**Kick-off: non-contact air gripper for 100 mm wafers**

Our robot customers move 100 mm wafers and thin glass discs from above. Suction cups mark them and edge clamps chip them. They need a Bernoulli gripper, which holds the workpiece by blowing air over it. Plan for 1,500 a year.

**Work**
- Workpieces are 100 mm across and weigh up to 50 g. A light touch is allowed, but never by metal.
- At 1 bar supply: at least 6 N straight pull-off force, at least 0.8 N sideways, and no more than 130 l/min of free air.
- The supply is clean, dry and unlubricated. It may reach 6 bar, and nothing may come loose at that pressure. Air and room are at 0 to 60 °C.
- Closing the customer's valve must release the workpiece.

**Fit**
- The wrist has a flat 40 mm face, four M5 screws on a 28 mm circle that reach 8 mm into the gripper, and an 18 mm opening in its centre.
- The held workpiece lies no more than 35 mm from the wrist face.
- Nothing on the gripper may stand out past the workpiece's edge.
- Mass is at most 270 g, air connection included.
- Air arrives in 8 mm tube, on some robots through the wrist and on others from the side. The customer must be able to choose. Ports are G1/8.

**Upkeep**
- The user must be able to open the air passages for cleaning and get the same flow back without setting anything.
- Whatever touches the workpiece must be replaceable.
- Some customers will later want more sideways grip. Leave a way to add it without a new gripper.

**Making it**
We are a precision machine shop with a small plastics moulding cell. Our lathes hold a turned length to ±0.011 mm at best. Moulds must be plain two-plate tools without side slides.

---

## What the numbers ask for

A 50 g disc weighs 0.5 N, so the 6 N pull-off force is ample for lifting. Sideways grip governs the robot's speed: 0.8 N moves 50 g at 16 m/s². That grip can only come from friction, so the workpiece must rest on something that isn't metal while air still escapes around it.

At 6 bar the air tries to blow the nozzle apart, and that load sizes the fixing. At 1 bar the 130 l/min limit sizes the nozzle.

## A ring of air, and how to keep it at 0.05 mm

Air must leave as a thin sheet, flat along the face, all the way round. I use a mushroom-shaped core in a round chamber. The chamber wall flares into the face through a 3.5 mm radius, and the core's lip, 35.5 mm across, leaves a 0.05 mm slit over it. The jet follows the flare outward.

- Slit area: π × 35.5 × 0.05 = 5.6 mm², or about 4.6 mm² effective with a discharge coefficient of 0.83.
- At 1 bar the slit is just choked and passes about 110 l/min, or 2.2 g/s.
- Jet momentum: 2.2 g/s × 310 m/s = 0.68 N. Spread over the 45 mm² gap under the workpiece, ideal mixing gives 15 kPa. On the core's 990 mm² that is 15 N. Friction takes part of it, and I expect about 7 N.

Flow follows the slit directly, so 0.01 mm is 20%. Two turned lengths set it: flare to step in the body, and shoulder to lip on the core. At ±0.011 mm each, random pairs would range from 0.028 to 0.072 mm, or 62 to 158 l/min. That breaks the limit. So finished bodies and cores are gauged, sorted in 0.005 mm classes and paired like with like. This gives 0.045 to 0.055 mm, or 99 to 121 l/min.

| Choice | Taken | Alternative | Why it loses |
|---|---|---|---|
| Nozzle | Ring slit | Drilled jets | The same area needs 28 slanted holes of 0.5 mm, each to be cleaned, and the sheet of air has gaps |
| Setting the slit | Solid shoulder, sorted pairs | Core adjusted on its thread | At 0.75 mm pitch, 0.01 mm is under 5° of turn, to be set again after every cleaning |
| Core fixing | Threaded stem | Press fit | The user can't open it |
| Body | Disc and hub in one | Hub bolted to disc | The air would cross the joint, which then needs a seal; one piece costs more chips |
| Contact | Seven separate spacers | One closed plastic ring | It blocks the outflow |

## Holding the core against 6 bar

With full pressure over the whole lip circle, the push is 990 mm² × 0.6 MPa = 594 N. The stem has an M8 × 0.75 thread, tightened dry to 4 N m. At a high friction of 0.3 this still gives 4 N m / 3.1 mm = 1.3 kN, so the shoulder stays seated. At a friction of 0.15 the preload is 2.5 kN. The weakest section is the thread relief, 6.8 mm outside and 4.5 mm inside: 2,500 N / 20.4 mm² = 123 MPa, or about 140 MPa with the twist of tightening. Even with all 594 N of air load on top it is about 165 MPa, against a yield of 240 MPa for 6061-T6.

An O-ring in that relief brakes the stem and shuts the thread off from the chamber. I use no thread locker, because air from the axial port passes here on its way to the workpiece.

## Two ways in for the air

The axial port feeds a 4.5 mm bore in the stem (15.9 mm²), then four 2.5 mm mouths in the neck (19.6 mm²). The side port feeds the chamber through a 5 mm drilling parallel to the axis. A fitting in the side port covers the outer 1.5 mm of that drilling and leaves about 14.7 mm². Every passage therefore has at least three times the nominal slit's effective area, so the slit stays the throttle. Fitting and blanking screw change places to suit the robot.

## Seven plastic feet, 0.4 mm proud

Four rings and three knobs hold the workpiece 0.4 mm off the face. One ring sits in the core, where suction is strongest and the core's top is only 0.18 mm below the workpiece. Three rings stand on a 70 mm circle and three knobs on a 52 mm circle.

Each is pressed to a pocket floor 4 mm below the face, so the floor sets its height. Crush ribs grip the pocket wall. Worn knobs are pushed out through a 1.7 mm hole from behind. The rings are open through the middle, so a hole behind them would let room air into the suction. Their pockets are blind, and a hook pulls them from the front. Each ring's centre is a four-jaw seat for a later rubber knob, which answers the wish for more grip.

## Pieces, materials and what the process asks

| Piece | Material | Process | What it asks of the shape |
|---|---|---|---|
| Body | Aluminium 6061-T6, clear anodised | Turned in two chuckings, milled, drilled, tapped | Face, flare, bore and step in one chucking |
| Core | Aluminium 6061-T6, black anodised | Turned and threaded from bar, milled, cross drilled | Thread relief; shoulder, spigot and lip in one pass; no tumbling, which would dent the lip |
| Ring spacer | Acetal | Injection moulded | Draft, near-even walls, no undercuts |
| Knob spacer | Acetal | Injection moulded | Hollow foot, draft |

Aluminium is settled by mass: the machined pieces weigh a little over 0.2 kg, and steel would take them to about 0.6 kg. At 6,000 rings and 4,500 knobs a year, two small moulds are justified.

**Bought:** a 6.5 × 1 nitrile O-ring; a headless G1/8 blanking screw with its own seal; a G1/8 push-in fitting for 8 mm tube. Screw and fitting are rated at 10 bar.

## Putting it together

1. Gauge and pair body and core.
2. Slip the O-ring into the stem's relief and screw the core in to 4 N m with a pin spanner.
3. Press in four rings, then three knobs, and check that their tips lie in one plane.
4. Fit the blanking screw in the side port and the fitting in the axial port.
5. Test flow, pull-off force and leakage at 1 bar.

## Against the brief

| Target | Verdict |
|---|---|
| Pull-off at least 6 N at 1 bar | To be tested; about 7 N expected |
| Sideways at least 0.8 N | To be tested; 7 N × 0.15 friction = 1 N |
| Air at most 130 l/min | To be tested; 121 l/min expected at the widest sorted slit, but this rests on the assumed discharge coefficient |
| Nothing loose at 6 bar | Met for the core: 1.3 kN least preload against 594 N. Spacer grip to be tested |
| No metal contact | Met for a flat workpiece: 0.18 mm clear at the core, 0.4 mm elsewhere. Tilted pick-up, and the bending of thin wafers at 6 bar, to be tested |
| 0 to 60 °C | To be tested; the spacers' grip at 0 °C is the doubtful point |
| Release when the valve shuts | To be tested; nothing latches |
| Wrist fit | Met: 40 mm hub, four M5 threads 8 mm deep on 28 mm; the fitting is 16.2 mm over its corners in the 18 mm opening |
| Workpiece within 35 mm of the wrist | Met: 30.4 mm |
| Nothing past the edge | Met with the workpiece centred: 99.5 mm disc; a side fitting ends 38 mm from the axis, but the customer's tube runs on past the edge |
| Mass at most 270 g | Met: 237 g with fitting |
| Air from wrist or side, G1/8, 8 mm tube | Met |
| Cleaning without setting | Met if each core stays with its own body; for that both need a pair number, which isn't in the model yet |
| Replaceable contacts | Met; a removed spacer is not used again |
| More grip later | Seat provided; the rubber knob is still to be designed |
| 1,500 a year, lathe and mould limits | Met, with sorting |

**Trade-offs I accept**
- If the air fails, the workpiece drops. Broken glass cuts, so the instructions packed with every gripper forbid running it until a guard round the robot's path keeps disc and splinters from people. The guard's size follows that path, so it is the customer's to provide and is no part of the gripper; it takes room in the customer's cell.
- The slit depends on sorting, so the shop drawings and the inspection plan must both call for it.
- The lip is 0.25 mm thick at its edge and must never be scraped.
- At 6 bar the lip opens by an estimated 0.005 mm, which adds about a tenth to the flow.

design.py (build123d, millimetres) builds the pieces and their assembly, and ends with product, the parts list, where each made piece names the folder of its shop programs. Its other words: bodies: what moves as one, the first standing still; joins: how the copies of a body hold; joints: a tree, each at 0 in the pose drawn; order: each copy with the way it comes from, and how far; show: about six seconds of the product at work; stands: false if it is held, hung or bolted down; mounted: what a wall, door or bench holds; part_of: the larger machine; carries: the load of its use; yearly: how many are made in a year; spec: the ratings, loads, sizes and flows of such a product; tolerances: datums, sizes and fits that matter, by piece.

FILE: design.py
"""Bernoulli wafer gripper with a 100 mm disc, working face up."""
from math import asin, cos, radians, sin, tan

from build123d import *


# Air ports: ISO 228 G1/8
PORT_D, PORT_PITCH, PORT_DRILL = 9.728, 0.907, 8.8
PORT_THREAD, PORT_DRILLED = 8, 11.2  # full thread and drilled depth of both ports
DRILL_POINT, TAP_LEAD = 140, 2  # a bottoming tap (form E) goes this many pitches past the full thread
EDGE, THREAD_CHAMFER = 0.3, 0.5

# Body; depths are measured from the working face
DISC_D, DISC_T, BODY_H = 99.5, 8, 30
BEVEL_W, BEVEL_H, RIM_DEPTH = 2.5, 1, 7
BACK_FLAT_D = 68  # the back curves from here to the rim
HUB_D, FLAT_Y, FLAT_H = 40, 18, 21.5
CHAMBER_D, CHAMBER_DEPTH, FLARE_R = 30, 9, 3.5
SEAT_D, SEAT_DEPTH = 14, 11.5
STEM_D, STEM_PITCH, STEM_DRILL = 8, 0.75, 7.2  # the core's own thread, M8 x 0.75
SIDE_PORT_Z = 11 - BODY_H
FEED_D, FEED_Y, FEED_DEPTH = 5, 11, 17.5
MOUNT_D, MOUNT_PITCH, MOUNT_DRILL = 5, 0.8, 4.2
MOUNT_PCD, MOUNT_THREAD, MOUNT_DRILLED = 28, 8, 11
MOUNT_ANGLES = (45, 135, 225, 315)
RING_D, RING_PCD, RING_ANGLES = 16, 70, (90, 210, 330)
KNOB_D, KNOB_PCD, KNOB_ANGLES = 5, 52, (30, 150, 270)
POCKET_DEPTH, POCKET_EDGE, VENT_D = 4, 0.15, 1.7

# Core; depths are measured from the body's working face
LIP_D, LIP_T, LIP_EDGE = 35.5, 0.25, 0.05
SLIT = 0.05  # nozzle gap under the lip when the shoulder is on its seat, 110 l/min at 1 bar
SLIT_BAND = 0.011  # plus or minus, on the two turned lengths that set the slit: flare to step, shoulder to lip
CORE_DEPTH = 18.6  # the stem ends short of the axial port's floor
NECK_DEPTH, FLANK_R = 6.2, 4.5
SPIGOT_PLAY, THREAD_PLAY = 0.04, 0.06  # on the diameter; anodising takes 0.02 of each
JET_SLOPE = asin(((CHAMBER_D - LIP_D) / 2 + FLARE_R) / (FLARE_R + SLIT))  # flare and flank are parallel at the lip
LIP_Z = (FLARE_R + SLIT) * cos(JET_SLOPE) - FLARE_R
FLANK_D, FLANK_Z = LIP_D - 2 * FLANK_R * (1 - sin(JET_SLOPE)), LIP_Z - FLANK_R * cos(JET_SLOPE)
CORE_TOP = LIP_Z + LIP_T
RELIEF_D, RELIEF_W = 6.8, 1.5
STEM_RING_CORD, STEM_RING_SEAT, STEM_RING_LEAD = 1, 8.4, 0.5  # O-ring in the relief, squeezed 20% by the body
CROSS_D, CROSS_DEPTH, CROSS_ANGLES = 2.5, 7.6, (0, 90)  # two through holes in the neck
BORE_D, BORE_L = 4.5, CORE_DEPTH - CROSS_DEPTH + 1  # runs past the cross holes' axes
SPANNER_D, SPANNER_SPAN, CORE_TURN = 4, 22, 47
SPANNER_DEPTH = 3

# Spacers
STAND_OFF = 0.4
SPACER_H = POCKET_DEPTH + STAND_OFF
SPACER_PLAY, LEAD_W, LEAD_H = 0.1, 0.25, 0.8  # play in the pocket between the ribs, and the lead-in
RIB_R, RIB_GRIP, RIB_TOP = 0.3, 0.1, 2.4  # crush ribs, RIB_GRIP a side over the pocket; each holds 15 N
RING_RIBS, KNOB_RIBS = 4, 3
RING_WALL, ROOT_R, DRAFT, OUTER_DRAFT = 1.4, 0.4, 2, 0.5
BEAD_R, NOTCH_W, NOTCH_FLARE, NOTCH_COUNT = 1.1, 1.3, 12, 4
WEB_TOP = SPACER_H - BEAD_R
JAW_D, JAW_BORE, SLOT_W, SLOT_L = 7.4, 4.8, 1.2, 8.6
FOOT_D, FOOT_BORE = 8.3, 6.4  # the jaws step out below the web: a hook under this ledge pulls a worn ring
KNOB_R = 0.5
HOLLOW_D, HOLLOW_DEPTH = 2.2, 2.8  # in the knob's foot
RING_TURNS = (45, 55, 5, 20)  # the rings work at any angle

# Blanking screw, bought: headless, to lie flush in the mounting face too; it tightens where either port's thread ends
PLUG_L, PLUG_KEY, PLUG_SOCKET = 8, 5, 4
SEAL_D, SEAL_BORE, SEAL_W = 10.1, 7.1, 2  # its hard polyurethane ring is larger than the thread
SEAL_GROOVE, SEAL_DOWN = 3.4, 2.7  # the groove in which the ring spreads, and the depth of its middle

# Push-in fitting for 8 mm tube, bought; its teeth and tube seal are left out
TUBE_D, TUBE_STOP, ORIFICE = 8, 2.5, 6
FITTING_D, FITTING_H = 13, 17.5
FITTING_THREAD, FITTING_HEX, FITTING_HEX_H = 6, 14, 5
CAP_D, CAP_H, CAP_R = 11.5, 2, 0.6
ORING_BORE, ORING_CORD, GLAND_D, GLAND_DEPTH = 10, 1, 12.5, 0.78
COLLAR_D, COLLAR_T, COLLAR_STROKE = 13.5, 1.5, 1
SLEEVE_D, SLEEVE_L, SLEEVE_PLAY = 9.6, 4.5, 0.1

HUB_Z = FITTING_H + COLLAR_STROKE + COLLAR_T
FACE_Z = HUB_Z + BODY_H
PORT_TAPPED, MOUNT_TAPPED = PORT_THREAD + TAP_LEAD * PORT_PITCH, MOUNT_THREAD + TAP_LEAD * MOUNT_PITCH
UP, DOWN = (Align.CENTER, Align.CENTER, Align.MIN), (Align.CENTER, Align.CENTER, Align.MAX)


def on_circle(diameter, angles):
    return [(diameter / 2 * cos(radians(a)), diameter / 2 * sin(radians(a))) for a in angles]


RING_PLACES = on_circle(RING_PCD, RING_ANGLES)
KNOB_PLACES = on_circle(KNOB_PCD, KNOB_ANGLES)
MOUNT_PLACES = on_circle(MOUNT_PCD, MOUNT_ANGLES)
SPANNER_PLACES = on_circle(SPANNER_SPAN, (0, 180))
AXIAL_PORT = Location((0, 0, -BODY_H), (180, 0, 0))
SIDE_PORT = Location((0, FLAT_Y, SIDE_PORT_Z), (-90, 0, 0))


def point_length(diameter):
    return diameter / 2 / tan(radians(DRILL_POINT / 2))


def blind_hole(drill, depth, thread=0, thread_depth=0, pointed=True):
    """The room of a drilled hole along -z, with its point and, if tapped, its thread and countersink."""
    with BuildPart() as hole:
        Cylinder(drill / 2, depth, align=DOWN)
        if pointed:
            with Locations((0, 0, -depth)):
                Cone(0, drill / 2, point_length(drill), align=DOWN)
        if thread:
            Cylinder(thread / 2, thread_depth, align=DOWN)
            Cone(thread / 2, thread / 2 + EDGE, EDGE, align=DOWN)
    return hole.part


def pocket(diameter, depth):
    """The room of a flat-bottomed pocket along -z, with an eased mouth."""
    with BuildPart() as room:
        Cylinder(diameter / 2, depth, align=DOWN)
        Cone(diameter / 2, diameter / 2 + POCKET_EDGE, POCKET_EDGE, align=DOWN)
    return room.part


def crush_ribs(pocket_d, count):
    """Round ribs with a tapered foot, by which a spacer grips its pocket."""
    with BuildPart() as ribs:
        with Locations((0, 0, LEAD_H)), PolarLocations(pocket_d / 2 + RIB_GRIP - RIB_R, count, 180 / count):
            Cylinder(RIB_R, RIB_TOP - LEAD_H, align=UP)
            Cone(RIB_R - LEAD_W, RIB_R, LEAD_H, align=DOWN)
    return ribs.part


def make_body():
    rim, hub, chamber, seat, ring_seat = DISC_D / 2, HUB_D / 2, CHAMBER_D / 2, SEAT_D / 2, STEM_RING_SEAT / 2
    feed = blind_hole(FEED_D, FEED_DEPTH)
    port = blind_hole(PORT_DRILL, PORT_DRILLED, PORT_D, PORT_THREAD, pointed=False)
    mount_hole = blind_hole(MOUNT_DRILL, MOUNT_DRILLED, MOUNT_D, MOUNT_THREAD)
    ring_pocket, knob_pocket = pocket(RING_D, POCKET_DEPTH), pocket(KNOB_D, POCKET_DEPTH)
    with BuildPart() as body:
        with BuildSketch(Plane.XZ) as section:
            with BuildLine():
                Polyline((rim - EDGE, -RIM_DEPTH - EDGE), (rim, -RIM_DEPTH), (rim, -BEVEL_H), (rim - BEVEL_W, 0),
                         (chamber, 0), (chamber, -CHAMBER_DEPTH), (seat + EDGE, -CHAMBER_DEPTH),
                         (seat, -CHAMBER_DEPTH - EDGE), (seat, -SEAT_DEPTH),
                         (ring_seat + EDGE, -SEAT_DEPTH), (ring_seat, -SEAT_DEPTH - STEM_RING_LEAD),
                         (ring_seat, EDGE - SEAT_DEPTH - RELIEF_W), (ring_seat - EDGE, -SEAT_DEPTH - RELIEF_W),
                         (0, -SEAT_DEPTH - RELIEF_W), (0, -BODY_H), (hub - EDGE, -BODY_H), (hub, EDGE - BODY_H),
                         (hub, -DISC_T), (BACK_FLAT_D / 2, -DISC_T))
                TangentArc((BACK_FLAT_D / 2, -DISC_T), (rim - EDGE, -RIM_DEPTH - EDGE), tangent=(1, 0))
            make_face()
            fillet(section.vertices().sort_by_distance((chamber, 0))[0], FLARE_R)  # the jet clings to this flare
        revolve(axis=Axis.Z)
        Hole(STEM_D / 2)  # thread for the core
        # Flat, both G1/8 ports, and the side port's feed to the chamber
        with Locations((0, FLAT_Y, -BODY_H)):
            Box(HUB_D, hub - FLAT_Y + 1, FLAT_H, align=(Align.CENTER, Align.MIN, Align.MIN), mode=Mode.SUBTRACT)
        with Locations(AXIAL_PORT, SIDE_PORT):
            add(port, mode=Mode.SUBTRACT)
        with Locations((0, FEED_Y)):
            add(feed, mode=Mode.SUBTRACT)
        # M5 threads for the robot's wrist
        with Locations(*[Location((x, y, -BODY_H), (180, 0, 0)) for x, y in MOUNT_PLACES]):
            add(mount_hole, mode=Mode.SUBTRACT)
        # Ring pockets are blind, or room air would enter the suction through the open rings
        with Locations(*RING_PLACES):
            add(ring_pocket, mode=Mode.SUBTRACT)
        # A pin through the vent pushes a worn knob out
        with Locations(*KNOB_PLACES):
            add(knob_pocket, mode=Mode.SUBTRACT)
            Hole(VENT_D / 2)
    return body.part


def make_core():
    lip, spigot, stem = LIP_D / 2, (SEAT_D - SPIGOT_PLAY) / 2, STEM_D / 2
    flank = (FLANK_D / 2, FLANK_Z)
    bore = blind_hole(BORE_D, BORE_L)
    ring_pocket, socket = pocket(RING_D, POCKET_DEPTH + CORE_TOP), pocket(SPANNER_D, SPANNER_DEPTH)
    with BuildPart() as core:
        with BuildSketch(Plane.XZ):
            with BuildLine():
                Polyline((lip, LIP_Z), (lip, CORE_TOP - LIP_EDGE), (lip - LIP_EDGE, CORE_TOP), (0, CORE_TOP),
                         (0, -CORE_DEPTH), (stem - THREAD_CHAMFER, -CORE_DEPTH), (stem, THREAD_CHAMFER - CORE_DEPTH),
                         (stem, -SEAT_DEPTH - RELIEF_W), (RELIEF_D / 2, -SEAT_DEPTH - RELIEF_W),
                         (RELIEF_D / 2, -SEAT_DEPTH), (spigot - EDGE, -SEAT_DEPTH),  # this shoulder sets the slit
                         (spigot, EDGE - SEAT_DEPTH), (spigot, -NECK_DEPTH), flank)
                RadiusArc(flank, (lip, LIP_Z), FLANK_R)
            make_face()
        revolve(axis=Axis.Z)
        # Ring pocket, and sockets for a pin spanner
        with Locations((0, 0, CORE_TOP)):
            add(ring_pocket, mode=Mode.SUBTRACT)
            with Locations(*SPANNER_PLACES):
                add(socket, mode=Mode.SUBTRACT)
        # Air way from the axial port to the chamber
        with Locations(Location((0, 0, -CORE_DEPTH), (180, 0, 0))):
            add(bore, mode=Mode.SUBTRACT)
        with Locations(*[Location((0, 0, -CROSS_DEPTH), (0, 0, angle)) for angle in CROSS_ANGLES]):
            Cylinder(CROSS_D / 2, CHAMBER_D, rotation=(0, 90, 0), mode=Mode.SUBTRACT)
    return core.part


def make_ring_spacer():
    outer, jaw, bore, foot, ledge = (RING_D - SPACER_PLAY) / 2, JAW_D / 2, JAW_BORE / 2, FOOT_D / 2, FOOT_BORE / 2
    inner, web_under, slope = outer - RING_WALL, WEB_TOP - RING_WALL, tan(radians(DRAFT))
    bead = outer - (WEB_TOP - LEAD_H) * tan(radians(OUTER_DRAFT)) - BEAD_R
    ribs = crush_ribs(RING_D, RING_RIBS)
    with BuildPart() as ring:
        with BuildSketch(Plane.XZ) as section:
            with BuildLine():
                Polyline((bead + BEAD_R, WEB_TOP), (outer, LEAD_H), (outer - LEAD_W, 0), (inner + web_under * slope, 0),
                         (inner, web_under), (foot, web_under), (foot - web_under * slope, 0),
                         (ledge + web_under * slope, 0), (ledge, web_under),
                         (bore + RING_WALL * slope, web_under), (bore, WEB_TOP), (bore + LEAD_W, POCKET_DEPTH),
                         (jaw - (POCKET_DEPTH - WEB_TOP) * slope, POCKET_DEPTH), (jaw, WEB_TOP),
                         (bead - BEAD_R, WEB_TOP))
                CenterArc((bead, WEB_TOP), BEAD_R, 0, 180)  # the wafer rests on this bead
            make_face()
            roots = (inner, web_under), (foot, web_under), (jaw, WEB_TOP), (bead - BEAD_R, WEB_TOP)
            fillet([section.vertices().sort_by_distance(root)[0] for root in roots], ROOT_R)
        revolve(axis=Axis.Z)
        add(ribs)
        # Notches vent the room inside the bead
        with BuildSketch(Plane.XY.offset(WEB_TOP)), PolarLocations(bead, NOTCH_COUNT):
            Rectangle(3 * BEAD_R, NOTCH_W)
        extrude(amount=SPACER_H, taper=-NOTCH_FLARE, mode=Mode.SUBTRACT)
        # A cross slot splits the sleeve into four jaws, the seat of an optional rubber knob
        with BuildSketch():
            Rectangle(SLOT_L, SLOT_W)
            Rectangle(SLOT_W, SLOT_L)
        extrude(amount=WEB_TOP, taper=DRAFT / 2, mode=Mode.SUBTRACT)
        with BuildSketch(Plane.XY.offset(WEB_TOP)):
            Rectangle(SLOT_L, SLOT_W)
            Rectangle(SLOT_W, SLOT_L)
        extrude(amount=BEAD_R, mode=Mode.SUBTRACT)
    return ring.part


def make_knob_spacer():
    r, hollow = (KNOB_D - SPACER_PLAY) / 2, HOLLOW_D / 2
    tip, roof = r - (SPACER_H - LEAD_H) * tan(radians(OUTER_DRAFT)), hollow - HOLLOW_DEPTH * tan(radians(DRAFT))
    ribs = crush_ribs(KNOB_D, KNOB_RIBS)
    with BuildPart() as knob:
        with BuildSketch(Plane.XZ):
            Polygon((hollow, 0), (r - LEAD_W, 0), (r, LEAD_H), (tip, SPACER_H), (0, SPACER_H),
                    (0, HOLLOW_DEPTH), (roof, HOLLOW_DEPTH), align=None)
        revolve(axis=Axis.Z)
        fillet(knob.faces().sort_by(Axis.Z)[-1].edges(), KNOB_R)
        add(ribs)
    return knob.part


def make_stem_o_ring():
    with BuildPart() as o_ring:
        Torus((RELIEF_D + STEM_RING_CORD) / 2, STEM_RING_CORD / 2)  # stretched on the stem and drawn round
    return o_ring.part


def make_screw_seal():
    with BuildPart() as seal:
        with BuildSketch(Plane.XY.offset(-SEAL_DOWN)):
            Circle(SEAL_D / 2)  # squeezed 12% at the thread's root but drawn free
            Circle(SEAL_BORE / 2, mode=Mode.SUBTRACT)
        extrude(amount=SEAL_W / 2, both=True)
    return seal.part


def make_blanking_screw():
    with BuildPart() as screw:
        Cylinder(PORT_D / 2, PLUG_L, align=DOWN)
        chamfer(screw.edges().filter_by(GeomType.CIRCLE), THREAD_CHAMFER)
        with BuildSketch(Plane.XY.offset(-SEAL_DOWN)):
            Circle(SEAL_D / 2)
            Circle(SEAL_BORE / 2, mode=Mode.SUBTRACT)
        extrude(amount=SEAL_GROOVE / 2, both=True, mode=Mode.SUBTRACT)
        with BuildSketch():
            RegularPolygon(PLUG_KEY / 2, 6, major_radius=False)
        extrude(amount=-PLUG_SOCKET, mode=Mode.SUBTRACT)
    return screw.part


def make_fitting():
    with BuildPart() as fitting:
        Cylinder(CAP_D / 2, FITTING_H, align=UP)
        fillet(fitting.faces().sort_by(Axis.Z)[-1].edges(), CAP_R)
        Cylinder(FITTING_D / 2, FITTING_H - CAP_H, align=UP)
        with BuildSketch():
            RegularPolygon(FITTING_HEX / 2, 6, major_radius=False)
        extrude(amount=FITTING_HEX_H)
        with BuildSketch():
            Circle(GLAND_D / 2)
            Circle(PORT_D / 2, mode=Mode.SUBTRACT)
        extrude(amount=GLAND_DEPTH, mode=Mode.SUBTRACT)
        Cylinder(PORT_D / 2, FITTING_THREAD, align=DOWN)
        chamfer(fitting.faces().sort_by(Axis.Z)[0].edges(), THREAD_CHAMFER)
        Hole(ORIFICE / 2)
        with Locations((0, 0, FITTING_H)):
            CounterBoreHole(TUBE_D / 2, SLEEVE_D / 2, SLEEVE_L + COLLAR_STROKE, FITTING_H - TUBE_STOP)
    return fitting.part


def make_fitting_o_ring():
    with BuildPart() as o_ring:
        with Locations((0, 0, GLAND_DEPTH / 2)):
            Torus((ORING_BORE + ORING_CORD) / 2, ORING_CORD / 2)  # squeezed 22% but drawn round
    return o_ring.part


def make_release_collar():
    with BuildPart() as collar:
        with Locations((0, 0, FITTING_H + COLLAR_STROKE)):
            Cylinder(COLLAR_D / 2, COLLAR_T, align=UP)
            fillet(collar.edges().filter_by(GeomType.CIRCLE), EDGE)
            Cylinder((SLEEVE_D - SLEEVE_PLAY) / 2, SLEEVE_L + COLLAR_STROKE, align=DOWN)
        Hole(TUBE_D / 2, HUB_Z)
    return collar.part


if __name__ == "__main__":
    ring, knob = make_ring_spacer(), make_knob_spacer()
    floor = FACE_Z - POCKET_DEPTH
    side_port = Location((0, 0, FACE_Z)) * SIDE_PORT
    axial_port = Location((0, 0, FACE_Z)) * AXIAL_PORT
    assembly = Compound(children=[
        Location((0, 0, FACE_Z)) * make_body(),  # Body-1
        Location((0, 0, FACE_Z - SEAT_DEPTH - RELIEF_W / 2)) * make_stem_o_ring(),  # Stem O-ring-1
        Location((0, 0, FACE_Z), (0, 0, CORE_TURN)) * make_core(),  # Core-1
        *[Location((x, y, floor), (0, 0, turn)) * ring for (x, y), turn in zip([*RING_PLACES, (0, 0)], RING_TURNS)],  # Ring spacer
        *[Location((x, y, floor)) * knob for x, y in KNOB_PLACES],  # Knob spacer
        side_port * make_blanking_screw(),  # Blanking screw-1
        side_port * make_screw_seal(),  # Screw seal-1
        axial_port * make_fitting(),  # Fitting-1
        axial_port * make_fitting_o_ring(),  # Fitting O-ring-1
        axial_port * make_release_collar(),  # Release collar-1
    ])

RINGS = [f"Ring spacer-{n}" for n in (1, 2, 3, 4)]
KNOBS = [f"Knob spacer-{n}" for n in (1, 2, 3)]
G18, M8_FINE = {"d": PORT_D, "pitch": PORT_PITCH}, {"d": STEM_D, "pitch": STEM_PITCH}
SLIT_STOP = {"at": [(SEAT_D + STEM_RING_SEAT) / 4, 0, -SEAT_DEPTH], "place": SLIT_BAND}
PLUG = "blanking screw G1/8 with captive polyurethane thread seal, hexagon socket 5, 10 bar"
FITTING = "straight push-in fitting G1/8 with wide release collar, 8 mm tube, 10 bar"

product = {
    "name": "Bernoulli wafer gripper, 100 mm",
    "yearly": 1500,
    "pieces": {
        "Body": {"folder": "body", "material": "aluminium 6061-T6", "finish": "anodised aluminium",
                 "threads": [{"male": False, **M8_FINE, "from": [0, 0, -SEAT_DEPTH - RELIEF_W], "to": [0, 0, PORT_DRILLED - BODY_H]},
                             {"male": False, **G18, "from": [0, 0, -BODY_H], "to": [0, 0, PORT_THREAD - BODY_H]},
                             {"male": False, **G18, "from": [0, FLAT_Y, SIDE_PORT_Z], "to": [0, FLAT_Y - PORT_THREAD, SIDE_PORT_Z]}]},
        "Core": {"folder": "core", "material": "aluminium 6061-T6", "finish": "black anodised",
                 "threads": [{"male": True, **M8_FINE, "from": [0, 0, -CORE_DEPTH], "to": [0, 0, -SEAT_DEPTH - RELIEF_W]}]},
        "Ring spacer": {"folder": "ring_spacer", "material": "acetal (POM)", "finish": "white plastic"},
        "Knob spacer": {"folder": "knob_spacer", "material": "acetal (POM)", "finish": "#e6e6e4 plastic"},
        "Stem O-ring": {"bought": "O-ring 6.5 x 1, NBR 70", "material": "rubber NBR", "finish": "black rubber", "grams": 0.02},
        "Blanking screw": {"bought": PLUG, "material": "brass", "finish": "nickel", "grams": 3.5,
                           "threads": [{"male": True, **G18, "from": [0, 0, -SEAL_DOWN - SEAL_GROOVE / 2], "to": [0, 0, -PLUG_L]}]},
        "Screw seal": {"bought": PLUG, "material": "rubber PU", "finish": "black rubber", "grams": 0.1},
        "Fitting": {"bought": FITTING, "material": "brass", "finish": "nickel", "grams": 16,
                    "threads": [{"male": True, **G18, "from": [0, 0, 0], "to": [0, 0, -FITTING_THREAD]}]},
        "Fitting O-ring": {"bought": FITTING, "material": "rubber NBR", "finish": "black rubber", "grams": 0.03},
        "Release collar": {"bought": FITTING, "material": "acetal (POM)", "finish": "#0091dc plastic", "grams": 0.5},
    },
    "bodies": {"gripper": ["Body-1"], "collar": ["Release collar-1"]},
    "joins": [
        *[[ring, seat, "press"] for ring, seat in zip(RINGS, ["Body-1"] * 3 + ["Core-1"])],
        *[[knob, "Body-1", "press"] for knob in KNOBS],
    ],
    "joints": [{"name": "release", "type": "slide", "on": "gripper", "moves": "collar",
                "at": [0, 0, HUB_Z - FITTING_H], "axis": [0, 0, 1], "range": [0, COLLAR_STROKE]}],
    "order": [  # core, blanking screw and fitting are screwed in along these straight ways
        {"put": ["Body-1"]},
        {"group": "core", "steps": [{"put": ["Core-1"]}, {"put": ["Stem O-ring-1"], "from": [0, 0, -1], "travel": 10}]},
        # Bodies and cores are gauged after anodising, sorted by their slit lengths in classes of 0.005, and paired like with like
        # Tightened dry to 4 N m; the O-ring brakes the stem and shuts its thread off from the chamber
        {"put": ["@core"], "from": [0, 0, 1], "travel": 25},
        {"put": RINGS, "from": [0, 0, 1], "travel": 10},
        {"put": KNOBS, "from": [0, 0, 1], "travel": 10},
        {"put": ["Blanking screw-1", "Screw seal-1"], "from": [0, 1, 0], "travel": 45},
        {"put": ["Fitting-1", "Fitting O-ring-1", "Release collar-1"], "from": [0, 0, -1], "travel": 15},
    ],
    "show": [{"move": {"release": COLLAR_STROKE}, "seconds": 1.5}, {"move": {"release": 0}, "seconds": 1.5}] * 2,
    "stands": False,
    "mounted": ["Body-1"],
    "part_of": "wafer handling robot",
    "carries": [{"on": RINGS + KNOBS, "newtons": 55}],  # the wafer presses on the spacers with this at 6 bar
    "tolerances": {
        "Body": {"features": [SLIT_STOP]},
        "Core": {"features": [SLIT_STOP]},
        # The ribs shrink with the wall, so its band is centred to keep their grip
        "Ring spacer": {"features": [{"at": [0, (RING_D - SPACER_PLAY) / 2, LEAD_H], "size": "js12"}]},
    },
    "spec": {
        "size": [DISC_D, DISC_D, FACE_Z + STAND_OFF], "grams": 237,  # with the fitting
        "wafer": 100, "bar": 6, "range_c": [0, 60],
        "wetted": ["Body-1", "Core-1", "Stem O-ring-1", *RINGS, *KNOBS,
                   "Blanking screw-1", "Screw seal-1", "Fitting-1", "Fitting O-ring-1"],
        "meets": ["clean dry air"],
        "mates": [["Body-1", "G1/8", [0, 0, HUB_Z], [0, 0, -1]],
                  ["Body-1", "G1/8", [0, FLAT_Y, FACE_Z + SIDE_PORT_Z], [0, 1, 0]],
                  ["Body-1", f"PCD {MOUNT_PCD}"], ["Body-1", f"M{MOUNT_D}"],
                  ["Body-1", "wafer chuck 100", [0, 0, FACE_Z + STAND_OFF], [0, 0, 1]]],
        "loads": [{"in": "Body-1", "bar": 6}, {"on": "Core-1", "newtons": 600, "way": [0, 0, 1]}],
        # The valve belongs to the robot; to feed from the side, fitting and blanking screw change places
        "flows": [{"of": "air", "bar": 6, "in": [0, 0, COLLAR_T], "out": [LIP_D / 2, 0, FACE_Z + LIP_Z - SLIT / 2]}],
    },
}
